Hello,

We build machine-tending cells for small metal shops, where operators lift parts of up to 7 kg in and out of lathes all shift and there is no room for a fence. We need a six-axis collaborative robot arm with a pneumatic gripper, 3,000 a year.

It must carry 10 kg at the tool face, gripper included, with that load's centre up to 150 mm out. Reach is 1,300 mm from the shoulder axis to the last wrist axis. Every joint should manage 100°/s and turn 300° each way, unless the arm would strike itself. Positions must repeat within 0.2 mm. If the power fails, the arm must hold its load in any pose. Complete with gripper it may weigh 36 kg, so that two fitters can lift it.

Our tables have four holes for M8 bolts on a 170 mm circle. The base must stand at least 75 mm clear of the table, so that chips and hoses pass below. On some machine beds the same foot sits directly on the bed, with two 8 mm dowels on that circle. The tool face is ISO 9409-1-50-4-M6, with an eight-pin M8 socket beside it giving 24 V at 0.6 A. Our control box supplies 48 V DC and about 350 W in a usual program. Air is at 6 bar, and the jaws must open by 20 mm in all.

Expect dust and splashes (IP54), rooms of 5 to 40 °C, and people within reach, so ISO 10218-1 applies.

Arm and gripper may cost us €9,000 to make. We are a machining and assembly works. All dies and moulds together get €250,000, and our fitters use hand tools. One of them must be able to change a failed joint at the customer's site within two hours.

Regards,
Head of product, robot cells

**Design reasoning**

**What the stretched arm asks of each joint**

The worst pose is the arm level and straight, with the wrist tilted so that the load hangs farthest out. I split the 1,300 mm into 612 from shoulder to elbow, 572.3 to wrist 1 and 115.7 to the last axis. The tool face lies 92 mm off the last stretch, at right angles to it, and the load 150 mm further. So the 10 kg hang 612 + 572 + √(116² + 242²) = 1,452 mm from the shoulder: 10 × 9.81 × 1.45 = 142 N m. The arm's own weight adds about 120 N m, from estimated masses: elbow joint 4 kg at 0.61 m, upper tube 1.2 kg at 0.3 m, forearm with wrist 1 4.3 kg at 0.95 m, the other two wrists 4.4 kg at 1.22 m. So the shoulder holds about 262 N m, the elbow by the same sum about 123, and wrist 1 about 28.

One joint size throughout would be cheapest to tool. But a joint for 262 N m weighs about 7 kg against 2 kg for a small one. Three of them at the wrist add 3 × 5 × 9.81 × 1.19 = 175 N m to the shoulder, which then fails. Six sizes would give the lightest arm and the most dies. I take three: large for base and shoulder, medium for the elbow, small for the three wrists. All share one layout.

**Gear and motor**

A planetary gear with 3 arc minutes of play lets the tool wander by 0.00087 × 1,300 = 1.1 mm, against 0.2 mm allowed. A strain wave gear has practically no play, so I buy hat-type units of size 32, 25 and 17 with crossed roller bearings. The flexspline is held in the housing and the circular spline drives the output, which gives 101:1.

The large frameless motor gives 3.85 N m lastingly: 3.85 × 101 × 0.75 = 292 N m, of which I use the 280 that the gear bears. Medium and small give 135 and 41 N m. Peaks are 330, 150 and 56. At 2,020 rpm the large joints turn at 120°/s, and at 3,030 rpm the others at 180°/s. The price rules out torque sensors, so contact force is estimated from motor current.

**Getting wires through joints that turn**

Slip rings would allow endless turning, but they cost money and wear, and nobody asked for endless. Instead the motor shaft is hollow, and an aluminium cable axle fixed to the output runs through it. Its bore is 17, 14.5 or 12.5 mm. Two power wires and a twisted bus pair lie loose inside and twist. In the base, 376 mm of wire rated at 1,710° a metre bears 643°, and a full turn asks 360°. The axle also brings the output angle back to an absolute encoder under the board, and a second encoder reads the motor.

**Holding the load without power**

A spring-applied disc brake is the usual answer. For the shoulder's 262 / 101 = 2.6 N m, a dry disc of 30 mm mean radius would need 2.6 / (2 × 0.35 × 0.03) = 124 N, and a magnet to pull that off whenever the arm works. I put a four-armed star on the shaft instead, and let a spring lift a 6 mm pin between its arms. The spring gives under 1 N, so a 16 mm solenoid can hold the pin down on 1.3 W.

A rigid catch would wreck the gear, so the star is clamped between two friction washers and slips. In the large joint that is 2 faces × 0.13 × 900 N × 18 mm = 4.2 N m, or 425 N m at the output. This lies above the 330 N m peak and just under the 433 N m that the gear bears repeatedly. If the friction runs higher, the gear still bears 841 N m for a moment. Medium and small slip at 190 and 63 N m. The price of the pin is a short drop: the star can turn up to 90° before an arm meets it, which is 0.9° at the joint and 23 mm at the load from the shoulder alone. That can crush a hand. So at every stop the drives first brake the arm to rest, let the pins rise and turn each star gently onto its pin, at 30 rpm and so within half a second; only then does the control box cut the 48 V. With elbow and wrist 1 the load still sinks by up to 23 + 13 + 4 = 40 mm in this, though at no more than 40 / 0.5 = 80 mm/s; how hard it then presses on a hand is to be tested. A drive that has failed can't set its star, so a timer in the control box cuts the 48 V in any case, after the longest time that braking and setting take, and that joint still drops. If the mains fail, a buffer ahead of that cut-off must feed the drives meanwhile; its size is to be worked out from the time and power that braking and setting take.

**Housings that open at the back and at the side**

Each joint needs a bore for gear and motor, a side port to the next link, and access to the drive board. A rim cut square above the port would bury the board, and a lower one would cut through the port. So the rim slants, by 18° or 21°, high at the port and low opposite, and a moulded PP lid fills the wedge.

Milling these shapes from solid turns most of a billet into chips, six times an arm. Pressure die casting can't use a sand core, and steel cores from the rear and the side would have to meet round the ribs inside. Gravity die casting in A356-T6 takes a sand core, and 3,000 arms a year suit it. It takes five dies: base, shoulder, elbow, wrists, and the undriven elbow piece of the forearm. The walls round the cored room are 4 mm, and the seats of gear, motor and rear bearing are then bored from the front.

The links are drawn 6063 tubes, 108 × 3 and 86 × 2.5 mm. For the same weight, stiffness grows with the square of the diameter, so they are wide. The upper tube sees only about 12 MPa where its end is bored out for the bond. Carbon tubes could save at most a part of the tubes' 2 kg, and the price speaks against them. Turned ends are bonded in over 30 mm and pinned, which keeps the joints' axes parallel.

**Connections a fitter can undo on site**

Ordinary flange screws would have to be held and started while someone carries the arm. I use keyholes: ten screws are started in the tapped part, the other part's keyholes go over their heads, and after a twist of 8 to 10 mm the joint hangs there. A radial screw fixes the angle, and an open spanner tightens from the side. The large joint's M6 at 8 N m clamp with about 6.7 kN each: 10 × 6,700 × 0.15 × 0.064 = 640 N m, more than the brake's slip. A split PTFE ring and a rubber band then close the spanner gap at a joint, and a rubber band alone at a tube's end.

Inside, a milled heat plate stands on aluminium standoffs in bored seats and carries both read heads. It has its own nuts, so a board can be changed without losing the encoders' zero. Each standoff conducts at about 1.7 K/W, and six share the heat in a large joint.

**Foot, tool and air**

The foot is a turned flange on four 32 mm aluminium posts, 85 mm high. The posts overhang the foot's edge by 6 mm, because the bolt circle is given and the foot is 190 mm across. The tool flange holds a small board for the 24 V socket.

The gripper is bought. Its 40 mm piston gives 754 N at 6 bar, so 377 N a jaw before friction in its wedge, for a part that weighs 69 N. Such jaws can also crush a finger, so they must close at low pressure and get the 6 bar only once a sensor finds them on the part. That pressure, its valve and the sensor are still to be worked out. A milled plate and block adapt it to the tool face. Two 6 mm hoses run outside the arm with slack for every joint's travel: a loop behind the base, a curl at the elbow, and a spare turn that the wrists draw through a guide ring. Inside, they would have to share the axles with the twisting wires.

**Order of assembly**

Each joint is built on the bench: stator, shaft with rotor and rear bearing, grease plate, gear, brake, output flange, then heat plate and board. The arm grows from the foot outward, wires being tied and plugged link by link. Lids, gripper and hoses come last.

**Checked against the email**

- Payload: not yet shown. Shoulder 262 of 280 N m, elbow 123 of 135, wrist 1 28 of 41: the first two leave under a tenth, on estimated masses. The links must be weighed and the gears' efficiency measured; if that uses up the margin, the outer joints must get lighter. At full stretch only about 68 N m are left for speeding up, so programs start gently there.
- Reach: met, 1,300 mm.
- Speed: met by gears and motors, 120 and 180°/s, but missed on 350 W with the full load at full stretch. Lifting the full load at full stretch at 100°/s takes about 262 × 1.75 / 0.75 = 610 W; whether the control box gives that is to be tested. Its usual 350 W carry only 350 × 0.75 / 262 = 1.0 rad/s, or 57°/s, so for such lifts it must supply more than 610 W.
- Travel: met by the joints, 360° each way against 300, but not yet by the hoses, as told below. The controller stops the elbow at 168°, where wrist 1 would meet the shoulder. Over a table the shoulder has less, as the arm meets the top. At one angle of wrist 2 the gripper can graze wrist 1's lid, and programs must avoid it.
- Holding without power: met in torque while the clutch's friction stays above 0.085, as it slips at 425, 190 and 63 N m against 262, 123 and 28, but missed in the first moment of a mains failure, as without the buffer the arm makes the drop described. The drop and the clutch's slip are to be tested. The gripper's 5/2 valve goes into the box with the arm. It has two coils and no spring, so without current it stays as it is. The gripper thus keeps its part while the air lasts, but no longer, and there the need is missed. Its closing port needs a pilot-operated check valve, against burst hoses too, with a hand vent to free a caught finger; the valve's place at the port and its pilot line are to be worked out. How long the shut-in air grips is to be tested.
- Mass: met, 32.1 of 36 kg.
- Foot pattern, dowels and tool face: met, with 8.5 mm bolt holes and 8 mm dowel holes on 170 mm, and four M6 on 50 mm. The dowel holes stay empty on posts. Clearance: met, 85 mm against 75.
- Jaw opening: met, 24 mm against 20. 7 kg part: met in weight, as gripper and adapter take about 2.4 kg of the 10 and the common centre lies about 135 mm out. The grip needs a friction of at least 69 / (2 × 377) = 0.09, to be tested on oily parts.
- People within reach, ISO 10218-1: missed as yet, as the jaws still close with the full 377 N each and the arm drops when the mains fail, as does a joint when its drive fails; that needs a star with more arms or a brake without play. All else in the standard is to be tested.
- Repeatability, 350 W, the 24 V output, IP54, room temperature and the two-hour joint change: to be tested. For IP54 the rubber bands must first get wider, as the split in each PTFE ring leaves a slit of up to 1.3 mm beside them.
- €9,000 and the tooling sum: not costed; this takes quotes for bought units, castings, dies and moulds before release. Three joint sizes, gravity castings, plain tubes and no torque sensors serve them. Hand tools: met between the joints by the keyhole screws, and by the following sum inside them, where the press fits and the brake's 900 N would else need a small press. A kit with an M10 rod, nuts and sleeves, tightened with a spanner, replaces it. The rod passes the narrowest bore, 12.5 mm. The tightest fit is the large gear's cam, with 0.04 mm on its 32 mm seat or about 50 MPa: π × 32 × 13.7 × 50 × 0.12 = 8.3 kN, which takes 0.2 × 8.3 × 10 = 17 N m at the nut. A hammer and drift set the brake's bush, which has only a 2 mm hole behind it. All these are to be tested on every fit.

The hoses are the weakest point. Near the ends of travel they bend to 6 to 9 mm radius, where 18 is usual, and a program that goes there often will wear them out. Their loops must be laid wider, to keep 18 mm over the whole travel.

Before its release, the model below still needs the 48 V buffer, the 5/2 valve in its parts list, the check valve with its vent, the jaws' soft closing, the wider hose loops and rubber bands, a star with more arms or a brake without play, and a supply of more than 610 W. The setting of the stars and its timer aren't in it yet either, and the buyer must be asked to fit the timer in the control box.

design.py (build123d, millimetres) builds the pieces and their assembly, and ends with product, the parts list, where each made piece names the folder of its shop programs. Its other words: bodies: what moves as one, the first standing still; joins: how the copies of a body hold; joints: a tree, each at 0 in the pose drawn; stops: copies that meet at the end of a range; loops: pins that close a linkage; couples: gears, screws, belts and cables; followers: pushed along until they touch; springs: their two ends; order: each copy with the way it comes from, and how far; show: about six seconds of the product at work; stands: false if it is held, hung or bolted down; mounted: what a wall, door or bench holds; yearly: how many are made in a year; spec: the ratings, loads, sizes and flows of such a product; drives: what moves each axis; tools: tool points with their payload; harnesses: wires and cables with their ends, holds and runs, cut to length. Part 1 of 3:

FILE: design.py
"""Six-axis collaborative arm, 10 kg payload and 1300 mm reach, on four posts, with a pneumatic gripper."""

import math
from types import SimpleNamespace as Sizes

from build123d import *


# ---------------------------------------------------------------- the arm
UPPER_ARM, FOREARM = 612, 572.3
POSE = {"base": -49, "shoulder": -79.5, "elbow": -116.5, "wrist 1": -48, "wrist 2": 103, "wrist 3": 24}  # the controller's angles
TRAVEL = 360  # of every joint module, each way from the controller's zero; none has a stop
ELBOW_TRAVEL = 168  # the elbow's module turns as far as the others, but folded further than this, wrist 1 meets the shoulder
RATIO = 101  # flexspline of 200 teeth held, circular spline of 202 as the output; the bought gear is drawn without its teeth
POST_D, POST_H, POST_THREAD = 32, 85, 20
FOOT_H, FOOT_D, FOOT_FLANGE, FOOT_FLOOR = 38, 190, 13, 3
FOOT_CIRCLE, FOOT_HOLE, FOOT_DOWEL = 170, 8.5, 8  # four M8 bolts and two dowels
GLAND_Z, GLAND_SEAT, GLAND_FACE = -12.5, 73.5, 23
EARTH_Z, EARTH_LEDGE, EARTH_ANGLE, EARTH_THREAD, EARTH_WASHER = -28, 12, 0, 6.5, 0.8  # the earth screw stands on a ledge in the foot
# Tool face to ISO 9409-1-50-4-M6.
TOOL_H, TOOL_SPIGOT, TOOL_SPIGOT_H, TOOL_RECESS, TOOL_RECESS_H, TOOL_CIRCLE, TOOL_DOWEL, TOOL_THREAD = 30.5, 63, 6.5, 31.5, 6, 50, 6, 8
TOOL_LEDGE, TOOL_WELL, TOOL_BOARD_D, TOOL_BOARD_SCREWS = 16.5, 51, 63, 56
TOOL_SOCKETS = {"J1": ((-14.5, 1), 0), "J2": ((11, 1), 180), "J3": ((0, -16), 270)}  # 48 V, bus and tool signals
SOCKET_Z, SOCKET_SEAT, SOCKET_POCKET, SOCKET_PITCH = -11, 42, (14, 16, 3.5), 1  # M8 x 1 socket, eight pins, IEC 61076-2-104
SOCKET_CAP_D, SOCKET_CAP_Z, SOCKET_CAP_H, SOCKET_H = 10.5, 3, 6.5, 8  # a cap shuts it while no tool cable is plugged in
TOOL_PINS = (("AI2", "white"), ("AI3", "brown"), ("DI1", "green"), ("DI0", "yellow"), ("+24V", "grey"), ("DO1", "pink"), ("DO0", "blue"), ("GND", "red"))

# ---------------------------------------------------------------- threads and screws
# Screws inside the joints, and those of adapter and fingers, are set with medium thread locker, which is not listed
PITCH = {2: 0.4, 2.5: 0.45, 3: 0.5, 4: 0.7, 5: 0.8, 6: 1, 8: 1.25, 16: 1.5}
CLEAR = {2: 2.4, 2.5: 2.7, 3: 3.4, 4: 4.5, 5: 5.5, 6: 6.6}
CAP_HEAD = {2: (3.8, 1.5), 2.5: (4.5, 2), 3: (5.5, 2.5), 4: (7, 3), 5: (8.5, 4), 6: (10, 5), 8: (13, 6)}  # head, key
HEX_HEAD = {3: (5.5, 2, 7, 0.5), 4: (7, 2.8, 9, 0.8), 6: (10, 4, 12, 1.6)}  # flats, height, washer, its thickness

# ---------------------------------------------------------------- keyhole connections
KEYHOLES, SPIGOT_H, SPIGOT_WALL, PILOT_DEPTH, PILOT_PLAY = 10, 6.5, 3, 7, 0.06
ALIGN_Z, ALIGN_THREAD, ALIGN_BORE, ALIGN_HOLE = -3.5, 6, 4, 3.1  # the alignment screw lies along +y
LARGE_LINK = Sizes(name="Large", screw=6, length=16, circle=128, rim=5.5, pilot=114, twist=9, gap=7, spanner=9)
SHOULDER_LINK = Sizes(name="Shoulder", screw=6, length=14, circle=128, rim=4, pilot=114, twist=9, gap=6.3)  # the low collar under the upper arm
MEDIUM_LINK = Sizes(name="Medium", screw=4, length=12, circle=101, rim=4.5, pilot=90, twist=11, gap=5, spanner=8)
FOREARM_LINK = Sizes(name="Medium", screw=4, length=12, circle=90, rim=4.5, pilot=79, twist=12, gap=5)
SMALL_LINK = Sizes(name="Small", screw=3, length=10, circle=76, rim=3, pilot=68, twist=12, gap=3.8, spanner=7)

# ---------------------------------------------------------------- joint modules
# A module's origin is the middle of its output face; z runs toward the lid and x out through the side port.
WALL, BLEND, CAST_FILLET, GASKET, GASKET_SET, GASKET_W = 4, 8, 2.5, 2, 1.3, 3.4
LID_WALL, LID_EDGE, LID_CROWN, LID_DRAFT, BEAD, BEAD_H = 2, 18, 2, 4, 1.3, 3.5
SLIDE_RING, FLAT_RING = 1, 1.2
SLIDE_RING_ARC = 359  # split, so that it opens over the housing and can grow when warm
SLIDE_LAND, SLIDE_PLAY = 1.8, 0.3  # the slide ring bridges the joint's gap and runs on a land of the output flange
RING_UNDER = 0.7
GEAR_SCREWS, SPLINE_SCREWS = 12, 16
BEARING_W, AXLE_BEARING_W, SEAL_W, GREASE_PLATE, BULKHEAD, CORD, CORD_SET = 7, 4, 4, 2.5, 8, 1, 0.8
PRESS, BEARING_PRESS, BEARING_SLIP, BOND = 0.04, 0.01, 0.02, 0.06  # interferences, play and glue line, on the diameter
PRELOAD_H, PRELOAD_T, PRELOAD_W = 0.8, 0.3, 3  # the front shaft bearing floats on a wave washer
SPACER_PLAY, SPACER_W = 0.1, 1.7  # the rear one locates the shaft: its inner ring lies between a shoulder and a spacer under the lower circlip
PLATE_RELIEF, HUB_WALL = 0.1, 2.3  # grease plate below the gear's seat; the output flange's wall round the circular spline
SCREW_RING, SCREW_RING_LAND = 1.5, 1.5  # the output flange's screws are sunk in a raised ring, which leaves 2.2 mm or more between their seats and the spanner groove
# Heights above the bulkhead, the same in all modules
SHIELD_Z, SHIM, WAVE, FRICTION_T, STAR_T, FLATS_Z, DISC_Z, SHAFT_END, RING_Z, RING_T, RING_H = 1, 0.3, 2.6, 0.8, 2, 3, 10, 12.4, 13, 1.5, 4
STANDOFF_Z, STANDOFF, PLATE_WEB, NUT_FLATS, NUT_H, BOARD_T, PAD_T, PAD_SOLD = -2, 20, 3, 5.5, 2.4, 1.6, 1.4, 2
STAR_Z = SHIELD_Z + SHIM + WAVE + FRICTION_T
PLATE_Z, PLATE_H = STANDOFF_Z + STANDOFF, PLATE_WEB + NUT_H
BOARD_Z = PLATE_Z + PLATE_H
# Aluminium standoffs sit in reamed seats of housing and heat plate: they locate the plate and take its heat, 1.7 K/W each
STANDOFF_D, STANDOFF_SPIGOT, STANDOFF_RECESS, STANDOFF_PLAY, STANDOFF_BORE, STUD, STUD_THREAD = 10, 6, 1.5, 0.04, 3.2, 40, 9.5
STUD_TOP = STANDOFF_Z - STUD_THREAD + 1 + STUD
# The brake pin is a plain hardened piston, sunk in a hardened bush to DIN 179; set, 7 of its 9.7 mm stay in the bush
PIN_D, PIN_PLAY, PIN_STROKE, PIN_FOOT, PIN_CUP, PIN_CUP_DEPTH = 6, 0.03, 2.5, -5.5, 3.5, 6.5
BUSH_D, BUSH_L, BUSH_Z, BUSH_PRESS, BOSS_D, BOSS_H = 10, 10, -6, 0.02, 15, 3
PIN_VENT = 2  # inside the spring's seat, from under the pin to the motor's room: the pin rises in 6 ms, against less than 0.01 N of suction
STAR_PLAY, STAR_CLEAR, ROD, KEY_PLAY = 0.2, 0.5, 2, 0.1  # the star's play on the shaft, its gap to pin and solenoid rod; the friction washers' play
PIN_TOP = STAR_Z - STAR_CLEAR
SPRING_D, SPRING_WIRE, SPRING_COILS, SPRING_FREE = 3.2, 0.25, 12, 14  # 0.13 N/mm: 0.6 N with the brake set, 0.9 N released
SPRING_L = PIN_FOOT + PIN_CUP_DEPTH - BUSH_Z
# The solenoid's 72 ohm coil pulls in on 48 V for 0.2 s (880 ampere-turns, 2.4 N across the open gap, 1.5 N when hot) and holds on a fifth of that (1.3 W, 3 N)
SOLENOID_D, SOLENOID_H, SOLENOID_OHMS, PLUNGER_D, PLUNGER_L, POLE_H, BUTTON_D, BUTTON_H = 16, 13, 72, 7, 7, 2, 5, 1.5
# It stands on the heat plate's web, on a pilot and two M2 screws. These lie off centre, so it fits one way only: with its leads in the board's notch, toward their socket
SOLENOID_Z, SOLENOID_PILOT, SOLENOID_SCREWS, SOLENOID_SCREW_L, SOLENOID_THREAD = PLATE_Z + PLATE_WEB, 6, ((-5.5, 1.5), (5.5, 1.5)), 6, 4
SOLENOID_PLAY, SOLENOID_LEAD_Z, LEAD_NOTCH_W, LEAD_NOTCH_L = 0.6, 8, 4, 3.5
READER_H, READER_EAR, READER_SCREWS, READER_PEGS, PEG_D, SPOT_FACE = 3, 2, 15, 7, 2, 8  # the read gaps are 0.5 (magnetic) and 0.8 (optical)
WIRE_HOLE, GROMMET_D, GROMMET_BORE, GROMMET_LIP = 12, 14.5, 9, 1
TIE_POST, TIE_POST_FLATS, TIE_POST_THREAD, TIE_POST_Y, TIE_Z = 12, 4.5, 6.5, -6, 7  # an M2.5 pillar on the bulkhead, to which the port's wires are tied
PIN_ANGLE, OUTPUT_READER_ANGLE, MOTOR_READER_ANGLE = 212, 90, 270


def sin(angle):
    return math.sin(math.radians(angle))


def cos(angle):
    return math.cos(math.radians(angle))


def tan(angle):
    return math.tan(math.radians(angle))


def polar(radius, angle):
    return radius * cos(angle), radius * sin(angle)


def circle_of(diameter, count, first=0):
    return [polar(diameter / 2, first + 360 * k / count) for k in range(count)]


def module(**given):
    """A joint module's sizes, with those that follow from them."""
    s = Sizes(**{"housing": f"{given['name']} housing", "port_link": given["link"], **given})
    s.seat = s.gear_z + s.gear_len  # the shoulder that the gear is screwed to
    s.race_z = s.gear_z + s.spline_w
    s.stack_z = s.seat + GREASE_PLATE + 1 + s.turns
    s.ceiling = s.stack_z + s.stack + s.turns + 1
    s.deck = s.ceiling + BULKHEAD
    s.front_bearing = s.gear_z - CORD_SET - BEARING_W
    s.bearing_d, s.cam_seat, s.rotor_seat, s.seal_land = s.shaft + 12, s.shaft + 2, s.shaft + 3, s.shaft + 5
    s.gear_thread = s.gear_screw_len - (s.seat - s.race_z - 1) + 1.5
    s.counterbore, s.screw_seat = CAP_HEAD[s.gear_screw][0] + 0.5, s.gear_screw - SCREW_RING  # of the output flange; the heads lie flush
    s.spline_thread = s.screw_seat + s.gear_screw_len - s.race_z + 1.5
    s.plate_boss = s.axle_bearing + 4
    s.groove_d = s.link.circle - 2 * s.link.spanner
    s.lid_seat = s.deck + BOARD_Z + BOARD_T + s.lid_post
    s.posts = circle_of(s.lid_circle, s.lid_screws, 180 / s.lid_screws)
    s.star_r = s.solenoid_r - ROD / 2 - STAR_CLEAR  # its arms reach to the middle of the pin
    s.solenoid_at, s.pin_at, s.lead_at = polar(s.solenoid_r, PIN_ANGLE), polar(s.star_r, PIN_ANGLE), polar(s.lead_r, s.lead_angle)
    s.tie_at = s.board_flat - 2, TIE_POST_Y
    s.disc_r, s.ring_r, s.way_r = 20.5 + s.spread, 14.5 + s.spread, 33 + s.spread
    return s


# In each module the first line is the outside
LARGE = module(name="Large", r=75, top=176, rim_z=141, slant=18, port_z=89.3, port_x=86.7, port_r=74.5, nose=12, band=14, ring_w=5, lid_screws=6, lid_circle=128,
               link=LARGE_LINK, gear=32, gear_z=14, gear_d=142, gear_len=42, spline_d=110, spline_w=14, pitch_d=81, brim=3.5, grease_d=122,
               gear_screw=5, gear_circle=132, gear_screw_len=35, spline_circle=100,
               stator_d=110, stack=29, turns=7, rotor_d=66, shaft=30, shaft_bore=24, clip=1.5, clip_groove=28.6, clip_lug=5, axle=20, axle_body=22, axle_bore=17, axle_bearing=27,
               solenoid_r=38, lead_r=47, lead_angle=24, lead_hole=10, spread=8, board_r=68, board_flat=56, lead_way=44, pad=(26, 18), lid_post=28,
               axle_socket=(-28, 5), port_socket=(36, -13), motor_socket=33, pad_at=(-25, 28), shim_d=42, wave_turns=2, wave_t=0.8, wave_force=900, flats=28, disc_seat=27,
               bundle=4, coil_post=1, coil_h=30, coil_tie_h=15)
MEDIUM = module(name="Medium", r=58.5, top=139, rim_z=110, slant=18, port_z=69.5, port_x=66, port_r=58, nose=9.3, band=11.3, ring_w=4.5, lid_screws=4, lid_circle=97,
                link=MEDIUM_LINK, gear=25, gear_z=12, gear_d=110, gear_len=34, spline_d=85, spline_w=10, pitch_d=63, brim=3, grease_d=94,
                gear_screw=4, gear_circle=102, gear_screw_len=30, spline_circle=77,
                stator_d=85, stack=23, turns=4.5, rotor_d=50, shaft=25, shaft_bore=20, clip=1.2, clip_groove=23.9, clip_lug=4.4, axle=17, axle_body=18, axle_bore=14.5, axle_bearing=23,
                solenoid_r=31, lead_r=38, lead_angle=30, lead_hole=10, spread=4, board_r=52.5, board_flat=43, lead_way=35, pad=(26, 18), lid_post=15,
                axle_socket=(-26, 4), port_socket=(25, -15), motor_socket=24, pad_at=(-20, 22.5), shim_d=35, wave_turns=3, wave_t=0.5, wave_force=480, flats=23.2, disc_seat=22,
                bundle=3, coil_post=0, coil_h=17, coil_tie_h=9)
SMALL = module(name="Small", r=45, top=118, rim_z=90, slant=21, port_z=61.7, port_x=54, port_r=44.5, nose=6.8, band=8.8, ring_w=3.5, lid_screws=3, lid_circle=70,
               link=SMALL_LINK, gear=17, gear_z=11.5, gear_d=80, gear_len=26, spline_d=60, spline_w=6.5, pitch_d=43, brim=2.5, grease_d=66,
               gear_screw=3, gear_circle=74, gear_screw_len=25, spline_circle=54,
               stator_d=60, stack=16, turns=3.5, rotor_d=33, shaft=20, shaft_bore=16.5, clip=1.2, clip_groove=19, clip_lug=4, axle=15, axle_body=15.6, axle_bore=12.5, axle_bearing=21,
               solenoid_r=25, lead_r=28.5, lead_angle=31, lead_hole=8, spread=0, board_r=39, board_flat=31, lead_way=26, pad=(18, 12), lid_post=12,
               axle_socket=(-20, 6), port_socket=(18, -13.5), motor_socket=16, pad_at=(-17, 20), shim_d=28, wave_turns=3, wave_t=0.32, wave_force=200, flats=18.8, disc_seat=18.5,
               bundle=3, coil_post=0, coil_h=13, coil_tie_h=7)
MODULES = (LARGE, MEDIUM, SMALL)
# The shoulder is a large module whose port is shorter and draws in toward the upper arm's collar.
SHOULDER = module(**{**vars(LARGE), "housing": "Shoulder housing", "port_x": 83, "port_r": 72.5, "port_link": SHOULDER_LINK})
WAVE_FREE = 3.9  # the clutch's wave washers are nested springs of three waves
# The forearm's elbow piece has no drive; it takes the medium lid.
ELBOW = Sizes(r=MEDIUM.r, rim_z=96, slant=MEDIUM.slant, port_z=58.3, port_x=61, port_r=53, port_link=FOREARM_LINK, floor=13, port_wall=47, window=60, post=40)
ELBOW_LID_DROP = MEDIUM.rim_z - ELBOW.rim_z
ELBOW_POST_Z = MEDIUM.lid_seat - ELBOW_LID_DROP - ELBOW.post

# ---------------------------------------------------------------- tubes
UPPER_TUBE, FOREARM_TUBE = Sizes(d=108, wall=3, pin_side=180), Sizes(d=86, wall=2.5, pin_side=0)
TUBE_LAP, RING_SEAT, LAP_CUT, LAP_GLUE = 30, 0.8, 0.5, 0.1  # bonded lap in a bored seat
TUBE_PIN, TUBE_PIN_L = 4, 6  # a flush pin at the back of each lap clocks the ends, so that the joints' axes are parallel
# ring_z: where the black ring begins; lip, cone, flare: the collar's edge, its slope toward the tube, and the radius at its root
SHOULDER_END = Sizes(name="Shoulder", link=SHOULDER_LINK, r=SHOULDER.port_r, tube=UPPER_TUBE, length=18, ring_z=1, lip=1.5, cone=7, flare=3)
ELBOW_END = Sizes(name="Elbow", link=MEDIUM_LINK, r=MEDIUM.port_r, tube=UPPER_TUBE, length=13, ring_z=3.7, lip=2, cone=0, flare=0)
FOREARM_END = Sizes(name="Forearm", link=FOREARM_LINK, r=ELBOW.port_r, tube=FOREARM_TUBE, length=15, ring_z=3.7, lip=2, cone=0, flare=3)
WRIST_END = Sizes(name="Wrist", link=SMALL_LINK, r=SMALL.port_r, tube=FOREARM_TUBE, length=10, ring_z=2.2, lip=2, cone=0, flare=0)
UPPER_TUBE.length = UPPER_ARM - SHOULDER.port_x - MEDIUM.port_x - SHOULDER_END.length - ELBOW_END.length
FOREARM_TUBE.length = FOREARM - ELBOW.port_x - SMALL.port_x - FOREARM_END.length - WRIST_END.length
HOSE_D, TIE_W, TIE_T = 6, 4.8, 1.3
POST_TIE_Z, POST_TIE_ANGLE, UPPER_TIE_ANGLE = 80, 80, 3
UPPER_TIES, FOREARM_TIE = (236, 243), 230  # along each tube from its lower port
# The forearm's tie carries a wide guide ring on a saddle, through which the hoses run freely
GUIDE_BORE, GUIDE_ROD, GUIDE_RISE, GUIDE_Z, GUIDE_ANGLE = 40, 12, 13, 14, -35
SADDLE_T, SADDLE_W, SADDLE_L = 2, 60, 44
# A clip grips them at the back of the elbow piece, screwed into one of its ribs
CLIP_ANGLE, CLIP_Z, CLIP_W, CLIP_T, CLIP_REACH, CLIP_SCREW, CLIP_SCREW_L, CLIP_THREAD = 135, 55, 10, 1.2, 13, 4, 10, 9
# From the clip they hang in one spare turn, so that the wrists' full turns never draw them taut
WRIST_HOSE_L, SPARE_R, SPARE_PITCH, SPARE_AT = 2820, 155, 40, (-165, 140, 655)

# ---------------------------------------------------------------- gripper; z runs out from the tool face, the jaws move along x
GRIP_L, GRIP_W, GRIP_H, ADAPTER_T, BLOCK_H, ADAPTER_CORNER = 126, 64, 64, 5, 30, 2
ADAPTER_SPIGOT, BLOCK_FLOOR, BLOCK_BORE, BLOCK_CBORE, BLOCK_THREAD, BLOCK_SLIP = 3, 8.5, 30, 11, 12, 11
GRIP_SCREWS, BLOCK_BORES = (80, 50), 88
GRIP_DOWEL_L, DIAMOND_LAND, DIAMOND_W = 12, 1.5, 4.5  # a round pin locates the gripper and a diamond pin clocks it
PISTON_D, PISTON_H, ROD_D, JAW_STROKE, COVER_H, CYLINDER_H = 40, 8, 10, 12, 5, 27
CHANNEL_Z, CHANNEL_H, CHANNEL_W, WEDGE_W, WEDGE_H, WEDGE_RIB, JAW_PLAY = 32, 26, 36, 14, 12, 8, 0.04
JAW_X, JAW_L, JAW_W, JAW_COVER, SIDE_HOLE_DEPTH = 43, 26, 22, (34, 52, 2.5), 4
JAW_COVER_SCREWS, JAW_COVER_THREAD = ((0, -22), (0, 22)), 7
FINGER_L, FINGER_FOOT, FINGER_NECK, FINGER_TIP, FINGER_W, FINGER_IN, FINGER_BACK = 82, 13, 11, 39, 24, 14, 4.5
# The screws stand in the heel that the grip lifts, 22 mm from the edge that it tips over (520 N each); the key reaches them through the paddle
FINGER_HOLES, FINGER_SCREW, FINGER_SCREW_L, FINGER_HEEL, HEEL_FILLET, FINGER_ACCESS = ((-9, -7), (-9, 7)), 4, 14, 8, 1, 5
FINGER_DOWELS, FINGER_DOWEL, FINGER_DOWEL_L, DOWEL_SLIP = ((8, -7), (8, 7)), 3, 10, 0.05
FINGER_PAD = (41, 20, 3)
AIR_PORTS, FITTING_H, FITTING_L = ((-12, 14), (-55, 24)), 9, 15

UP, DOWN = (Align.CENTER, Align.CENTER, Align.MIN), (Align.CENTER, Align.CENTER, Align.MAX)
FLIP = Rot(180, 0, 0)


# ================================================================ common features
def broken(profile):
    """A profile of (r, z) corners; a third number chamfers that corner."""
    points = []
    for before, corner, after in zip(profile[-1:] + profile[:-1], profile, profile[1:] + profile[:1]):
        if len(corner) == 2:
            points.append(corner)
            continue
        for other in (before, after):
            share = corner[2] / math.dist(corner[:2], other[:2])
            points.append((corner[0] + (other[0] - corner[0]) * share, corner[1] + (other[1] - corner[1]) * share))
    return points


def half_section(profile):
    with BuildSketch(Plane.XZ) as sketch:
        with BuildLine():
            Polyline(*broken(profile), close=True)
        make_face()
    return sketch.sketch


def bore(diameter, depth):
    Cylinder(diameter / 2, depth, align=DOWN, mode=Mode.SUBTRACT)


def tap_drill(thread):
    return round(thread - PITCH[thread] + 0.001, 1 if thread > 3 else 2)


def tapped(thread, depth):
    """A blind thread, with the tap drill's hole two pitches further."""
    bore(thread, depth)
    bore(tap_drill(thread), depth + 2 * PITCH[thread])


def radial(radius, angle, z):
    """A plane that looks outward from a barrel."""
    return Plane((*polar(radius, angle), z), x_dir=(0, 0, 1), z_dir=(*polar(1, angle), 0))


def link_thread(link):
    return round(link.length - link.rim - HEX_HEAD[link.screw][3] + 1.6 * PITCH[link.screw], 1)


def link_seat(link, outside, place=Location()):
    """The fixed side of a keyhole connection: pilot bore, ten tapped holes, and the alignment screw's hole."""
    pilot = link.pilot / 2
    with BuildPart(mode=Mode.PRIVATE) as recess:
        revolve(half_section([(0, 0), (pilot + 0.5, 0), (pilot, -0.5), (pilot, -PILOT_DEPTH), (0, -PILOT_DEPTH)]), Axis.Z)
    with Locations(place):
        add(recess.part, mode=Mode.SUBTRACT)
        with PolarLocations(link.circle / 2, KEYHOLES):
            tapped(link.screw, link_thread(link))
        with Locations(radial(outside + 1, 90, ALIGN_Z)):
            bore(ALIGN_BORE, outside + 1 - pilot - ALIGN_THREAD)
            bore(3, outside + 2 - pilot)


def keyhole_eye(link):
    return HEX_HEAD[link.screw][2] + 0.4


def keyholes(link):
    """The turning side of a connection: an eye for each head, a slot for its shank, and the alignment hole in the spigot."""
    with BuildSketch() as holes:
        for k in range(KEYHOLES):
            with BuildLine(mode=Mode.PRIVATE):
                path = CenterArc((0, 0), link.circle / 2, 360 * k / KEYHOLES, link.twist)
            SlotArc(path, CLEAR[link.screw])
        with PolarLocations(link.circle / 2, KEYHOLES, link.twist):
            Circle(keyhole_eye(link) / 2)
    extrude(holes.sketch, link.rim, dir=(0, 0, 1), mode=Mode.SUBTRACT)
    with Locations(radial(link.pilot / 2 + 0.2, 90, ALIGN_Z)):
        bore(ALIGN_HOLE, SPIGOT_WALL + 1)


def spigot_profile(link):
    pilot = (link.pilot - PILOT_PLAY) / 2
    return [(link.pilot / 2 - SPIGOT_WALL, -SPIGOT_H, 0.3), (pilot, -SPIGOT_H, 0.6), (pilot, 0)]


def make_ring(inner, outer, height):
    with BuildPart() as ring:
        Cylinder(outer / 2, height, align=UP)
        Hole(inner / 2)
    return ring.part


# ================================================================ housings and lids
def port_place(s):
    """The side port's face: z points out of it and x to one of its screws."""
    return Location(Plane((s.port_x, 0, s.port_z), x_dir=(0, 0, 1), z_dir=(1, 0, 0))) * Rot(0, 0, 180 / KEYHOLES)


def rim_plane(s):
    """The slanted underside of the lid; the housing ends a gasket below it."""
    return Plane((0, 0, s.rim_z), x_dir=(cos(s.slant), 0, sin(s.slant)), z_dir=(-sin(s.slant), 0, cos(s.slant)))


def port_blend(s):
    """The side port: it leaves its round face square and flows into the barrel all round."""
    sunk, rails = s.r - 0.3, []
    widest = min(85, math.degrees(math.asin(s.port_r / s.r)) + 12)
    for angle in range(-10, 350, 10):
        wrap = widest * sin(angle) * (1 - 0.12 * cos(angle) ** 2)
        mouth = Vector(s.port_x, s.port_r * sin(angle), s.port_z + s.port_r * cos(angle))
        corner = Vector((sunk - mouth.Y * sin(wrap)) / cos(wrap), mouth.Y, mouth.Z)
        foot = Vector(*polar(sunk, wrap), s.port_z + (s.port_r + BLEND) * cos(angle))
        rails.append(Edge.make_bezier(mouth + Vector(5, 0, 0), mouth + (corner - mouth) * 0.8, foot + (corner - foot) * 0.6, foot))

    def hoop(points):
        return Wire([Edge.make_spline(points, periodic=True, parameters=list(range(len(points) + 1)))])

    hoops = [hoop([rail @ (k / 8) for rail in rails]) for k in range(9)]
    root = hoop([Vector(-5, (rail @ 0).Y * 0.8, (rail @ 0).Z) for rail in rails])
    faces = [Face(hoops[0]), *Shell.make_loft(hoops).faces(), *Shell.make_loft([hoops[-1], root], True).faces(), Face(root)]
    return Solid(Shell(faces)).fix()


def tee(s, front, stock=0):
    """The outer body of a housing, from its front face to the slanted rim; stock is left on its three machined faces."""
    with BuildPart() as body:
        with Locations((0, 0, -20)):
            Cylinder(s.r, 2 * s.rim_z, align=UP, rotation=(0, 0, 170))
        add(port_blend(s))
        split(bisect_by=rim_plane(s).offset(stock - GASKET_SET), keep=Keep.BOTTOM)
        split(bisect_by=Plane.XY.offset(front - stock))
        split(bisect_by=Plane.YZ.offset(s.port_x + stock), keep=Keep.BOTTOM)
    return body.part


def housing_room(s):
    """What the sand core leaves free: the room behind the bulkhead, the pockets round the stator, and the port's throat."""
    sleeve, floor = s.stator_d / 2 + WALL, s.seat + s.gear_thread + 5
    with BuildPart() as middle:
        revolve(half_section([(0, 0), (s.r - 0.5, 0), (s.r - 0.5, floor), (sleeve, floor), (sleeve, s.deck), (0, s.deck)]), Axis.Z)
        fillet(middle.edges().filter_by(GeomType.CIRCLE).filter_by(lambda edge: abs(edge.radius - sleeve) < 0.01), CAST_FILLET)
        with Locations((0, 0, floor - 5)), PolarLocations(s.r - WALL + 1, s.lid_screws, 180 / s.lid_screws):  # a rib under each standoff
            Box(s.r - sleeve + 2, STANDOFF_D + 2, s.deck - floor + 5, align=(Align.MAX, Align.CENTER, Align.MIN))
        with Locations((*s.pin_at, s.deck)):  # the boss round the brake pin's bush
            Cone(BOSS_D / 2 + 0.3, BOSS_D / 2, BOSS_H, align=UP)
    with BuildPart() as room:
        with Locations((0, 0, floor - 0.5)):
            Cylinder(s.r - WALL, s.top + 15 - floor, align=UP, rotation=(0, 0, 100))
        fillet(room.edges().sort_by(Axis.Z)[0], CAST_FILLET + 0.5)
        with Locations(port_place(s) * Pos(0, 0, 20)):
            Cylinder(s.port_link.pilot / 2 - 1.5, s.port_x + 20, align=DOWN)
        add(middle.part, mode=Mode.SUBTRACT)
    return room.part


def housing_bore_profile(s):
    """Seats of gear, grease plate, stator and rear bearing, all bored from the front."""
    gear, grease, stator, bearing = s.gear_d / 2, s.grease_d / 2, s.stator_d / 2, (s.bearing_d + BEARING_SLIP) / 2
    plate, stack_end = s.seat + GREASE_PLATE, s.stack_z + s.stack
    return [(gear + 0.4, s.nose), (gear, s.nose + 0.4), (gear, s.seat), (grease, s.seat, 0.3), (grease, plate), (stator, plate, 0.5), (stator, stack_end),
            (stator - 1, stack_end), (stator - 1, s.ceiling), (bearing, s.ceiling, 0.5), (bearing, s.ceiling + BEARING_W),
            (bearing - 1.3, s.ceiling + BEARING_W), (bearing - 1.3, s.deck + 1)]


def nose_radius(s):
    return s.r - FLAT_RING - SLIDE_RING


def make_housing(s):
    with BuildPart() as housing:
        add(tee(s, s.nose))
        add(housing_room(s), mode=Mode.SUBTRACT)
        revolve(half_section([(0, s.nose), *housing_bore_profile(s), (0, s.deck + 1)]), Axis.Z, mode=Mode.SUBTRACT)
        add(make_ring(2 * nose_radius(s), 2 * s.port_x + 10, s.band), mode=Mode.SUBTRACT)
        link_seat(s.port_link, s.port_r + 1, port_place(s))
        with Locations(Pos(0, 0, s.seat) * FLIP), PolarLocations(s.gear_circle / 2, GEAR_SCREWS):
            tapped(s.gear_screw, s.gear_thread)
        with Locations((0, 0, s.deck + STANDOFF_Z)), Locations(*s.posts):
            Cylinder(STANDOFF_D / 2, 3, align=UP, mode=Mode.SUBTRACT)
            tapped(3, STUD_THREAD)
        with Locations((*s.pin_at, s.deck + BOSS_H)):
            bore(BUSH_D, BOSS_H - BUSH_Z)
            bore(PIN_VENT, BOSS_H + BULKHEAD)
        with Locations((*s.lead_at, s.deck)):
            bore(s.lead_hole, BULKHEAD + 1)
        with Locations((*s.tie_at, s.deck)):
            tapped(2.5, TIE_POST_THREAD)
    return housing.part


def elbow_room():
    """The elbow piece's core: a flat wall behind the port, a rib for each lid post, and windows to both faces."""
    s = ELBOW
    with BuildPart() as room:
        with BuildSketch(Plane.XY.offset(s.floor)):
            Circle(s.r - WALL)
            with Locations((s.port_wall, 0)):
                Rectangle(s.r, 2 * s.r, align=(Align.MIN, Align.CENTER), mode=Mode.SUBTRACT)
        extrude(amount=s.rim_z + 30)
        fillet(room.edges().group_by(Axis.Z)[0], CAST_FILLET)
        with BuildSketch(Plane.XY.offset(s.floor)):
            with PolarLocations(MEDIUM.lid_circle / 2 + 5, MEDIUM.lid_screws, 180 / MEDIUM.lid_screws):
                SlotCenterToCenter(10, SPOT_FACE + 2)
        extrude(amount=ELBOW_POST_Z - STANDOFF_Z - s.floor, mode=Mode.SUBTRACT)
        with Locations((0, 0, s.floor)):
            Cylinder(MEDIUM_LINK.pilot / 2 - 1.5, s.floor + 20, align=DOWN)
        with Locations(port_place(s) * Pos(0, 0, 20)):
            Cylinder(s.window / 2, s.port_x + 26 - s.port_wall, align=DOWN)
    return room.part


def make_elbow_piece():
    with BuildPart() as elbow:
        add(tee(ELBOW, 0))
        add(elbow_room(), mode=Mode.SUBTRACT)
        link_seat(MEDIUM_LINK, ELBOW.r, FLIP)
        link_seat(ELBOW.port_link, ELBOW.port_r + 1, port_place(ELBOW))
        with Locations((0, 0, ELBOW_POST_Z)), Locations(*MEDIUM.posts):
            Cylinder(SPOT_FACE / 2, 3, align=UP, mode=Mode.SUBTRACT)
            tapped(3, 7)
        with Locations(radial(ELBOW.r, CLIP_ANGLE, CLIP_Z)):
            tapped(CLIP_SCREW, CLIP_THREAD)
    return elbow.part


def lid_wedge(s, wall):
    """The lid's body: round sections that lean with the rim and level out toward the crown."""
    rails = []
    for side, fullness in ((-1, 4), (1, 1.8)):
        foot, top = s.rim_z + side * (s.r - wall) * tan(s.slant) - 2, s.top - wall
        eave = s.r - wall - (top - foot) * tan(LID_DRAFT)
        rails.append(Edge.make_bezier((side * (s.r - wall), 0, foot), (side * eave, 0, top - LID_CROWN), (side * (eave - LID_EDGE + wall), 0, top), weights=[1, fullness, 1]))
    hoops = []
    for k in range(17):
        low, high = rails[0] @ (k / 16), rails[1] @ (k / 16)
        plane = Plane((low + high) / 2, x_dir=high - low, z_dir=(high - low).cross(Vector(0, 1, 0)))
        hoops.append(Wire([Edge.make_ellipse((high - low).length / 2 + 1e-6, (high.X - low.X) / 2, plane)]))
    return Solid.make_loft(hoops)


def screw_notches(s, z, width):
    """The scoops in the lid's edge in which its screws lie."""
    with BuildPart() as notches:
        with BuildSketch(Plane.XY.offset(z)):
            with PolarLocations(s.lid_circle / 2 + 8, s.lid_screws, 180 / s.lid_screws):
                SlotCenterToCenter(16, width)
        extrude(amount=12, taper=-3)
    return notches.part


def lid_outside(s):
    with BuildPart() as outside:
        add(lid_wedge(s, 0))
        split(bisect_by=rim_plane(s).offset(1))
        for lift, radius in ((0, s.r + BEAD), (BEAD_H - 1, s.r + BEAD - 0.2), (BEAD_H + 0.5, s.r - 1.5)):
            with BuildSketch(Plane(Pos(0, 0, lift) * rim_plane(s).location)):
                Ellipse(radius / cos(s.slant), radius)
        loft(ruled=True)
        add(screw_notches(s, s.lid_seat + LID_WALL, 6.6), mode=Mode.SUBTRACT)
    return outside.part


def lid_room(s):
    with BuildPart() as room:
        add(lid_wedge(s, LID_WALL))
        add(screw_notches(s, s.lid_seat, 10), mode=Mode.SUBTRACT)
    return room.part


def make_lid(s):
    with BuildPart() as lid:
        add(lid_outside(s))
        add(lid_room(s), mode=Mode.SUBTRACT)
        with Locations((0, 0, s.lid_seat + LID_WALL)), Locations(*s.posts):
            bore(CLEAR[3], LID_WALL)
    return lid.part


def make_gasket(s):
    with BuildPart() as gasket:
        with BuildSketch():
            Ellipse(s.r / cos(s.slant), s.r)
            Ellipse((s.r - GASKET_W) / cos(s.slant), s.r - GASKET_W, mode=Mode.SUBTRACT)
        extrude(amount=GASKET)
    return gasket.part


def make_slide_ring(s):
    inner, width = nose_radius(s), s.band - s.link.rim + SLIDE_LAND - SLIDE_PLAY
    with BuildPart() as ring:
        revolve(half_section([(inner, 0), (inner + SLIDE_RING, 0), (inner + SLIDE_RING, width), (inner, width)]), Axis.Z, SLIDE_RING_ARC)
    return ring.part


def make_flat_ring(s):
    """A narrow band at the housing's edge; it draws the slide ring shut on the housing's nose and the flange's land."""
    return make_ring(2 * (s.r - FLAT_RING) - RING_UNDER, 2 * s.r, s.ring_w)


# ================================================================ the drive train
def output_flange_profile(s):
    bearing, spline, axle = (s.bearing_d + BEARING_SLIP) / 2, s.spline_d / 2, s.axle_body / 2
    cord = s.pitch_d / 2 + 1.6 + CORD
    shoulder, land, ring = s.link.rim - SLIDE_LAND, nose_radius(s), (s.spline_circle - s.counterbore) / 2 - SCREW_RING_LAND
    return [(axle, 0, 0.3), (ring, 0), (ring, -SCREW_RING, 0.5), (s.link.pilot / 2 - SPIGOT_WALL, -SCREW_RING), *spigot_profile(s.link),
            (s.r - 0.2, 0, 0.3), (s.r - 0.2, shoulder, 0.2), (land, shoulder), (land, s.link.rim, 0.2),
            (spline + HUB_WALL, s.link.rim), (spline + HUB_WALL, s.gear_z + 2.5, 0.3), (spline, s.gear_z + 2.5, 0.5), (spline, s.gear_z), (cord, s.gear_z), (cord, s.gear_z - CORD_SET),
            (bearing, s.gear_z - CORD_SET, 0.5), (bearing, s.front_bearing - PRELOAD_H), (axle, s.front_bearing - PRELOAD_H)]


def spanner_groove(s):
    """From and to of the groove in the hub that leaves the spanner's jaws room behind the screw heads."""
    return s.link.rim + HEX_HEAD[s.link.screw][3], s.nose


def make_output_flange(s):
    low, high = spanner_groove(s)
    groove = make_ring(s.groove_d, s.link.circle, high - low)
    with BuildPart() as flange:
        revolve(half_section(output_flange_profile(s)), Axis.Z)
        with Locations((0, 0, low)):
            add(groove, mode=Mode.SUBTRACT)
        keyholes(s.link)
        with PolarLocations(s.spline_circle / 2, SPLINE_SCREWS, 180 / SPLINE_SCREWS):
            Cylinder(CLEAR[s.gear_screw] / 2, s.gear_z, align=UP, mode=Mode.SUBTRACT)
            with Locations((0, 0, s.screw_seat)):
                bore(s.counterbore, s.screw_seat + SPIGOT_H)
    return flange.part


def clip_heights(s):
    return s.deck + SHIELD_Z - s.clip, s.deck + STAR_Z + STAR_T + FRICTION_T


def spacer_sizes(s):
    """Bore, outside and thickness of the ring between the rear bearing and the lower circlip; it bears on the inner ring only."""
    inner = s.shaft + SPACER_PLAY
    return inner, round(inner + 2 * SPACER_W, 1), round(clip_heights(s)[0] - s.ceiling - BEARING_W, 2)


def motor_shaft_profile(s):
    journal, cam, land, rotor = (s.shaft + BEARING_PRESS) / 2, (s.cam_seat + PRESS) / 2, s.seal_land / 2, (s.rotor_seat - BOND) / 2
    front, end = s.front_bearing + BEARING_W, s.deck + SHAFT_END
    return [(s.shaft_bore / 2, s.front_bearing), (journal, s.front_bearing, 0.5), (journal, front), (cam, front, 0.3), (cam, s.race_z), (land, s.race_z, 0.8),
            (land, s.stack_z - 1), (rotor, s.stack_z - 1), (rotor, s.ceiling, 0.4), (journal, s.ceiling), (journal, s.deck + DISC_Z, 0.3),
            (s.disc_seat / 2, s.deck + DISC_Z), (s.disc_seat / 2, end, 0.3), (s.shaft_bore / 2, end)]


def clip_grooves(s):
    """From and to of both circlip grooves, DIN 471; the wave washer presses the clips to the outer flanks, which bear 12 MPa of shear at most."""
    lower, upper = clip_heights(s)
    return (lower, lower + s.clip + 0.1), (upper - 0.1, upper + s.clip)


def make_motor_shaft(s):
    with BuildPart() as shaft:
        revolve(half_section(motor_shaft_profile(s)), Axis.Z)
        for start, end in clip_grooves(s):
            groove = make_ring(s.clip_groove, s.shaft + 2, end - start)
            with Locations((0, 0, start)):
                add(groove, mode=Mode.SUBTRACT)
        with Locations((0, 0, s.deck + FLATS_Z)), PolarLocations(s.flats / 2, 2):  # two flats drive the friction washers
            Box(3, s.shaft, SHAFT_END, align=(Align.MIN, Align.CENTER, Align.MIN), mode=Mode.SUBTRACT)
    return shaft.part


def cable_axle_profile(s):
    inner, body, seat, end = s.axle_bore / 2, s.axle_body / 2, (s.axle - 0.02) / 2, s.deck + PLATE_Z + AXLE_BEARING_W
    return [(inner, -1.5, 0.9), (body + 2, -1.5, 0.3), (body + 2, 0), (body + PRESS / 2, 0), (body + PRESS / 2, s.front_bearing - PRELOAD_H), (body - 0.05, s.front_bearing),
            (body - 0.05, s.deck + RING_Z), (seat, s.deck + RING_Z), (seat, end, 0.3), (inner, end, 0.6)]


def make_cable_axle(s):
    with BuildPart() as axle:
        revolve(half_section(cable_axle_profile(s)), Axis.Z)
    return axle.part


def grease_plate_profile(s):
    """From the gear's seat; the boss takes the shaft seal, the step at the rim an O-ring."""
    seal, rim, hole = s.bearing_d / 2, (s.grease_d - PILOT_PLAY) / 2, s.seal_land / 2 + 1
    return [(hole, SEAL_W - 3), (seal, SEAL_W - 3), (seal, -3, 0.5), (seal + 2, -3, 0.3), (seal + 2, PLATE_RELIEF), (rim - 1.3, PLATE_RELIEF), (rim - 1.3, CORD_SET), (rim, CORD_SET),
            (rim, GREASE_PLATE, 0.5), (hole, GREASE_PLATE)]


def make_grease_plate(s):
    with BuildPart() as plate:
        revolve(half_section(grease_plate_profile(s)), Axis.Z)
    return plate.part


def roller_track(s, play):
    """The row of crossed rollers between the gear's two rings."""
    radius, middle, half = s.spline_d / 2 + 1 + play, (s.race_z + s.seat - s.brim) / 2, s.gear_screw * 0.8
    return radius, [(radius, middle - half), (radius + half, middle), (radius, middle + half)]


def make_gear_outer_ring(s):
    radius, track = roller_track(s, 0.03)
    front, back = s.race_z + 1, s.seat - s.brim
    with BuildPart() as ring:
        revolve(half_section([(radius, front), *track, (radius, back), (s.gear_d / 2 - 0.02, back), (s.gear_d / 2 - 0.02, front, 0.2)]), Axis.Z)
        with PolarLocations(s.gear_circle / 2, GEAR_SCREWS):
            Hole(CLEAR[s.gear_screw] / 2)
    return ring.part


def make_gear_inner_ring(s):
    radius, track = roller_track(s, 0)
    inner, back = s.pitch_d / 2 + 1.5, s.seat - s.brim - 0.5
    with BuildPart() as ring:
        revolve(half_section([(inner, s.race_z), (radius, s.race_z), *track, (radius, back), (inner, back)]), Axis.Z)
        with Locations((0, 0, s.race_z)), PolarLocations(s.spline_circle / 2, SPLINE_SCREWS, 180 / SPLINE_SCREWS):
            Cylinder(s.gear_screw / 2, s.spline_thread, align=UP, mode=Mode.SUBTRACT)
    return ring.part


def make_circular_spline(s):
    inner, outer = s.pitch_d / 2 + 0.15, s.spline_d / 2 - 0.02
    with BuildPart() as spline:
        revolve(half_section([(inner, s.gear_z), (outer, s.gear_z, 0.5), (outer, s.race_z), (inner, s.race_z)]), Axis.Z)
        with PolarLocations(s.spline_circle / 2, SPLINE_SCREWS, 180 / SPLINE_SCREWS):
            Hole(CLEAR[s.gear_screw] / 2)
    return spline.part


def make_flexspline(s):
    outer, boss, rim = s.pitch_d / 2, s.grease_d / 2 - 3, s.gear_d / 2 - 0.02
    with BuildPart() as hat:
        revolve(half_section([(outer - 0.5, s.gear_z + 0.3), (outer, s.gear_z + 0.3), (outer, s.seat - 1.5), (boss, s.seat - 1.5), (boss, s.seat - s.brim), (rim, s.seat - s.brim),
                              (rim, s.seat, 0.5), (boss, s.seat), (boss, s.seat - 1), (outer - 0.5, s.seat - 1)]), Axis.Z)
        with PolarLocations(s.gear_circle / 2, GEAR_SCREWS):
            Hole(CLEAR[s.gear_screw] / 2)
    return hat.part


def make_wave_generator(s):
    # Cam and thin ball bearing as one; its oval of a few tenths is drawn round
    outer, width, ball = s.pitch_d / 2 - 0.6, s.spline_w - 0.3, s.pitch_d / 12
    with BuildPart() as cam:
        with BuildSketch(Plane.XY.offset(s.race_z)):
            Circle(outer)
            Circle(s.cam_seat / 2, mode=Mode.SUBTRACT)
        extrude(amount=-width)
        with BuildSketch(Plane.XY.offset(s.race_z), Plane.XY.offset(s.race_z - width)):
            Circle(outer - 1)
            Circle(outer - 1 - ball, mode=Mode.SUBTRACT)
        extrude(amount=width / 4, both=True, mode=Mode.SUBTRACT)
    return cam.part


def stator_slots(s, play):
    inner, outer = s.rotor_d / 2 + 2.5, s.stator_d * 0.44
    with BuildSketch(Plane.XY.offset(s.stack_z)) as slots:
        with PolarLocations(0, 12):
            Polygon((inner + play, play - inner * 0.12), (outer - play, play - outer * 0.16), (outer - play, outer * 0.16 - play), (inner + play, inner * 0.12 - play), align=None)
    return slots.sketch


def make_stator(s):
    with BuildPart() as stator:
        with BuildSketch(Plane.XY.offset(s.stack_z)):
            Circle((s.stator_d - BOND) / 2)
            Circle(s.rotor_d / 2 + 0.6, mode=Mode.SUBTRACT)
        extrude(amount=s.stack)
        chamfer(stator.edges().filter_by(GeomType.CIRCLE).group_by(SortBy.RADIUS)[-1], 0.4)
        extrude(stator_slots(s, 0), s.stack, dir=(0, 0, 1), mode=Mode.SUBTRACT)
    return stator.part


def make_winding(s):
    inner, outer = s.rotor_d / 2 + 1.5, s.stator_d / 2 - 1.8
    with BuildPart() as winding:
        extrude(stator_slots(s, 0.2), s.stack, dir=(0, 0, 1))
        for root, tip in ((s.stack_z, s.stack_z - s.turns), (s.stack_z + s.stack, s.stack_z + s.stack + s.turns)):
            revolve(half_section([(inner, root), (outer, root), (outer, tip, 0.8), (inner, tip, 1.5)]), Axis.Z)
    return winding.part


def make_rotor(s):
    length, outer = s.stack + 2, s.rotor_d / 2
    with BuildPart() as rotor:
        with BuildSketch(Plane.XY.offset(s.stack_z - 1)):
            Circle(outer)
            Circle(s.rotor_seat / 2, mode=Mode.SUBTRACT)
            with PolarLocations(outer, 10):  # gaps between the ten magnets
                Rectangle(4, 1.2, mode=Mode.SUBTRACT)
            if (web := outer - s.rotor_seat / 2 - 6) > 0:
                with PolarLocations(s.rotor_seat / 2 + 2 + web / 2, 10, 18):
                    Circle(web / 2, mode=Mode.SUBTRACT)
        extrude(amount=length)
    return rotor.part


def ball_track(inner, outer, width, play):
    """The inner ring's outside, with the groove in which the balls carry thrust."""
    thick = (outer - inner) * 0.16
    radius = inner / 2 + thick + play
    return [(radius, 0), (radius, width * 0.4), (radius - thick / 3, width * 0.45), (radius - thick / 3, width * 0.55), (radius, width * 0.6), (radius, width)]


def make_inner_ring(inner, outer, width):
    with BuildPart() as ring:
        revolve(half_section([(inner / 2, 0, 0.3), *ball_track(inner, outer, width, 0), (inner / 2, width, 0.3)]), Axis.Z)
    return ring.part


def make_outer_ring(inner, outer, width):
    # The balls and both seals are drawn as part of this ring
    with BuildPart() as ring:
        revolve(half_section([(outer / 2, 0, 0.3), *ball_track(inner, outer, width, 0.05), (outer / 2, width, 0.3)]), Axis.Z)
    return ring.part


def make_shaft_seal(s):
    lip, outer = s.seal_land / 2, s.bearing_d / 2 + 0.05
    with BuildPart() as seal:
        revolve(half_section([(outer, 0), (outer, SEAL_W, 0.4), (lip + 0.8, SEAL_W), (lip - 0.15, 1.2), (lip - 0.15, 0.6), (lip + 0.8, 0.6), (lip + 1.6, SEAL_W - 1), (outer - 1, SEAL_W - 1), (outer - 1, 0)]), Axis.Z)
    return seal.part


def make_o_ring(inner, cord=CORD):
    with BuildPart() as ring:
        Torus((inner + cord) / 2, cord / 2)
    return ring.part


# ================================================================ brake, encoders, board
def make_circlip(s):
    with BuildPart() as clip:
        with BuildSketch():
            with Locations((-0.6, 0)):
                Circle(s.clip_groove / 2 + 2.4)
            with Locations((s.clip_groove / 2 + s.clip_lug / 2 - 0.3, 0)):
                RectangleRounded(s.clip_lug + 0.6, 10, 1.5)
                with GridLocations(0, 6, 1, 2):
                    Circle(0.9, mode=Mode.SUBTRACT)
                Rectangle(8, 2, mode=Mode.SUBTRACT)
            Circle(s.clip_groove / 2 + s.clip_lug, mode=Mode.INTERSECT)
            Circle(s.clip_groove / 2, mode=Mode.SUBTRACT)
        extrude(amount=s.clip)
    return clip.part


def make_wave_washer(inner, outer, thick, height, waves=4):
    """Its waves at their fitted height, drawn a tenth into both faces that they press on."""
    swing = (height - thick) / 2 + 0.1
    with BuildPart() as washer:
        rims = [[Wire([Edge.make_spline([(*polar(diameter / 2, a), height / 2 + z + swing * cos(waves * a)) for a in range(0, 360, 15)], periodic=True)])
                 for diameter in (inner, outer)] for z in (-thick / 2, thick / 2)]
        add(Solid(Shell.make_loft([*rims[0], *rims[1][::-1], rims[0][0]], True)).fix())
    return washer.part


def make_clutch_spring(s):
    # The nested turns are drawn as one
    return make_wave_washer(s.shaft + 0.5, s.shim_d - 0.5, s.wave_turns * s.wave_t, WAVE, 3)

def make_friction_washer(s):
    """It turns with the shaft's two flats."""
    with BuildPart() as washer:
        with BuildSketch() as hole:
            Circle((s.shaft + KEY_PLAY) / 2)
            Rectangle(s.flats + KEY_PLAY, s.shim_d, mode=Mode.INTERSECT)
        with BuildSketch() as plan:
            Circle(s.shim_d / 2)
            add(hole.sketch, mode=Mode.SUBTRACT)
        extrude(plan.sketch, FRICTION_T)
    return washer.part


def make_brake_star(s):
    """It runs on the shaft between two friction washers, and slips there before a hard stop overloads the gear."""
    with BuildPart() as star:
        with BuildSketch() as plan:
            Circle(s.shim_d / 2 + 0.5)
            with PolarLocations(0, 2, 0, 180):
                Rectangle(2 * s.star_r, s.shaft / 4)
            fillet(plan.vertices().filter_by(lambda v: abs(v.Y) > 1), 1)
            Circle((s.shaft + STAR_PLAY) / 2, mode=Mode.SUBTRACT)
        extrude(amount=STAR_T)
    return star.part


def brake_pin_profile():
    """From the bulkhead's top, released: the star's arms pass over it. The cup centres the spring."""
    body, cup, floor = (PIN_D - PIN_PLAY) / 2, PIN_CUP / 2, PIN_FOOT + PIN_CUP_DEPTH
    return [(0, floor), (cup, floor), (cup, PIN_FOOT, 0.3), (body, PIN_FOOT, 0.3), (body, PIN_TOP, 0.3), (0, PIN_TOP)]


def make_brake_pin():
    with BuildPart() as pin:
        revolve(half_section(brake_pin_profile()), Axis.Z)
    return pin.part


def make_brake_bush():
    inner, outer = (PIN_D + 0.01) / 2, (BUSH_D + BUSH_PRESS) / 2
    with BuildPart() as bush:
        revolve(half_section([(inner, 0), (outer, 0, 0.7), (outer, BUSH_L, 0.3), (inner, BUSH_L, 0.3)]), Axis.Z)
    return bush.part


def make_brake_spring():
    # The room that the coil takes with the brake released
    return make_ring(SPRING_D - 2 * SPRING_WIRE, SPRING_D, SPRING_L)


def make_solenoid():
    """Tubular push solenoid with a pilot and two tapped holes in its face; its origin is on the heat plate, and its leads leave along -y."""
    guide, room, back, pilot = ROD / 2 + 0.05, PLUNGER_D / 2 + 0.05, POLE_H + PLUNGER_L + PIN_STROKE, (SOLENOID_PILOT - PILOT_PLAY) / 2
    with BuildPart() as coil:
        revolve(half_section([(guide, -PLATE_WEB), (pilot, -PLATE_WEB, 0.5), (pilot, 0), (SOLENOID_D / 2, 0), (SOLENOID_D / 2, SOLENOID_H, 0.5), (guide, SOLENOID_H),
                              (guide, back), (room, back), (room, POLE_H), (guide, POLE_H)]), Axis.Z)
        with Locations(*SOLENOID_SCREWS):
            Cylinder(1, SOLENOID_THREAD, align=UP, mode=Mode.SUBTRACT)
    return coil.part


def make_plunger():
    """Its rod only bears on the pin. With the lid off, a thumb on the button frees the brake."""
    rod, core, button, tip, tail = ROD / 2, PLUNGER_D / 2, BUTTON_D / 2, PIN_TOP - SOLENOID_Z, SOLENOID_H + 0.3
    with BuildPart() as plunger:
        revolve(half_section([(0, tip), (rod, tip, 0.2), (rod, POLE_H), (core, POLE_H), (core, POLE_H + PLUNGER_L), (rod, POLE_H + PLUNGER_L), (rod, tail), (button, tail),
                              (button, tail + BUTTON_H, 0.5), (0, tail + BUTTON_H)]), Axis.Z)
    return plunger.part


def make_encoder_disc(s):
    """Its hub stops on the motor shaft's shoulder."""
    hub, height = s.disc_seat / 2 + 0.015, SHAFT_END - DISC_Z
    with BuildPart() as disc:
        revolve(half_section([(hub, 0), (hub + 3, 0), (hub + 3, height - 0.6), (s.disc_r, height - 0.6), (s.disc_r, height), (hub, height)]), Axis.Z)
    return disc.part


def make_encoder_ring(s):
    """It stops on the cable axle's shoulder."""
    hub = s.axle / 2 + 0.005
    with BuildPart() as ring:
        revolve(half_section([(hub, 0), (s.ring_r, 0), (s.ring_r, RING_T), (hub + 2, RING_T), (hub + 2, RING_H), (hub, RING_H)]), Axis.Z)
    return ring.part


def make_output_reader():
    """Magnetic read head; it hangs under the heat plate on two pegs, its origin between its screws and x outward."""
    with BuildPart() as head:
        with BuildSketch():
            SlotCenterToCenter(READER_SCREWS, 5, rotation=90)
            with GridLocations(0, READER_SCREWS, 1, 2):
                Circle(CLEAR[2] / 2, mode=Mode.SUBTRACT)
        extrude(amount=-READER_EAR)
        with BuildSketch():
            with Locations((-2.5, 0)):
                RectangleRounded(13, 10, 1)
        extrude(amount=-READER_H)
        with GridLocations(0, READER_PEGS, 1, 2):
            Cylinder(PEG_D / 2 - 0.01, 1.5, align=UP)
        chamfer(head.edges().group_by(Axis.Z)[-1], 0.3)
    return head.part


def make_motor_reader():
    """Reflective optical read head, which reaches down to 0.8 over the disc."""
    with BuildPart() as head:
        add(make_output_reader())
        with Locations((-6, 0, 0)):
            Box(6, 8, PLATE_Z - SHAFT_END - 0.8, align=DOWN)
    return head.part


def reader_places(s):
    """Of the output reader and the motor reader, on the heat plate's underside."""
    return Rot(0, 0, OUTPUT_READER_ANGLE) * Pos(s.ring_r + 5, 0, 0), Rot(0, 0, MOTOR_READER_ANGLE) * Pos(s.disc_r + 4, 0, 0)


def reader_holes(s, apart):
    return [tuple((place * Pos(0, side * apart / 2, 0)).position)[:2] for place in reader_places(s) for side in (-1, 1)]


def board_outline(s):
    """Of the board and its heat plate: round, flat toward the port, with ways for the leads of motor and read heads."""
    with BuildSketch() as outline:
        Circle(s.board_r)
        with Locations((s.board_flat + 20, 0)):
            RectangleRounded(40, 2 * s.posts[0][1] - 12, 3.5, mode=Mode.SUBTRACT)
        with Locations((s.lead_way + 15, s.lead_at[1] + 1)):
            RectangleRounded(30, s.lead_hole + 3, 3.5, mode=Mode.SUBTRACT)
        length = 8 if s.way_r + 12 < s.board_r else 16
        with PolarLocations(s.way_r + length / 2, 2, OUTPUT_READER_ANGLE):
            RectangleRounded(length, 11, 3.5, mode=Mode.SUBTRACT)
    return outline.sketch


def board_sockets(s):
    """Mouth and direction of each socket on a drive board: 48 V and bus toward axle and port, motor, brake and both read heads."""
    return {"J1": (s.axle_socket, 0), "J2": (s.port_socket, 0), "J3": ((0, -s.axle / 2 - 7), 90), "J4": ((s.way_r - 10, s.spread / 4), 0),
            "J5": ((s.motor_socket, round(s.lead_at[1] + 1)), 0), "J6": ((round(s.solenoid_at[0] + 9), round(s.solenoid_at[1] - 15)), 180),
            "J7": (polar(s.way_r - 6, MOTOR_READER_ANGLE), MOTOR_READER_ANGLE), "J8": (polar(s.way_r - 6, OUTPUT_READER_ANGLE), OUTPUT_READER_ANGLE)}


def solenoid_holes(s):
    return [(s.solenoid_at[0] + x, s.solenoid_at[1] + y) for x, y in SOLENOID_SCREWS]


def make_heat_plate(s):
    """Its own nuts hold it on the standoffs, so that the encoders keep their zero when the board is changed."""
    with BuildPart() as plate:
        extrude(board_outline(s), PLATE_WEB)
        Cylinder(s.plate_boss / 2, PLATE_H, align=UP)
        Cylinder((s.axle_bearing - BEARING_PRESS) / 2, AXLE_BEARING_W, align=UP, mode=Mode.SUBTRACT)
        with Locations(*s.posts):
            Cylinder(STANDOFF_SPIGOT / 2, STANDOFF_RECESS, align=UP, mode=Mode.SUBTRACT)
        with Locations((0, 0, PLATE_H)):
            bore(s.axle_bearing - 2, PLATE_H)
            with Locations(*s.posts):
                bore(STANDOFF_BORE, PLATE_H)
            with Locations(s.solenoid_at):
                bore(SOLENOID_PILOT, PLATE_H)
            with Locations(*solenoid_holes(s)):
                bore(CLEAR[2], PLATE_H)
            with Locations(*reader_holes(s, READER_SCREWS)):
                bore(2, PLATE_H)
            with Locations(*reader_holes(s, READER_PEGS)):
                bore(PEG_D, PLATE_H)
    return plate.part


def plate_standoff_profile():
    hole, body, spigot, tip = STANDOFF_BORE / 2, (STANDOFF_D - STANDOFF_PLAY) / 2, (STANDOFF_SPIGOT - STANDOFF_PLAY) / 2, STANDOFF + STANDOFF_RECESS - 0.2
    return [(hole, 0), (body, 0, 0.6), (body, STANDOFF, 0.2), (spigot, STANDOFF), (spigot, tip, 0.3), (hole, tip)]


def make_plate_standoff():
    with BuildPart() as standoff:
        revolve(half_section(plate_standoff_profile()), Axis.Z)
    return standoff.part


def make_grommet():
    """It keeps the wires off the edge of the board's hole, and lets them turn."""
    hole, groove, lip, top = GROMMET_BORE / 2, WIRE_HOLE / 2, GROMMET_D / 2, BOARD_T + GROMMET_LIP
    with BuildPart() as grommet:
        revolve(half_section([(hole, -GROMMET_LIP, 0.5), (lip, -GROMMET_LIP, 0.6), (lip, 0), (groove, 0), (groove, BOARD_T), (lip, BOARD_T), (lip, top, 0.6), (hole, top, 0.5)]), Axis.Z)
    return grommet.part
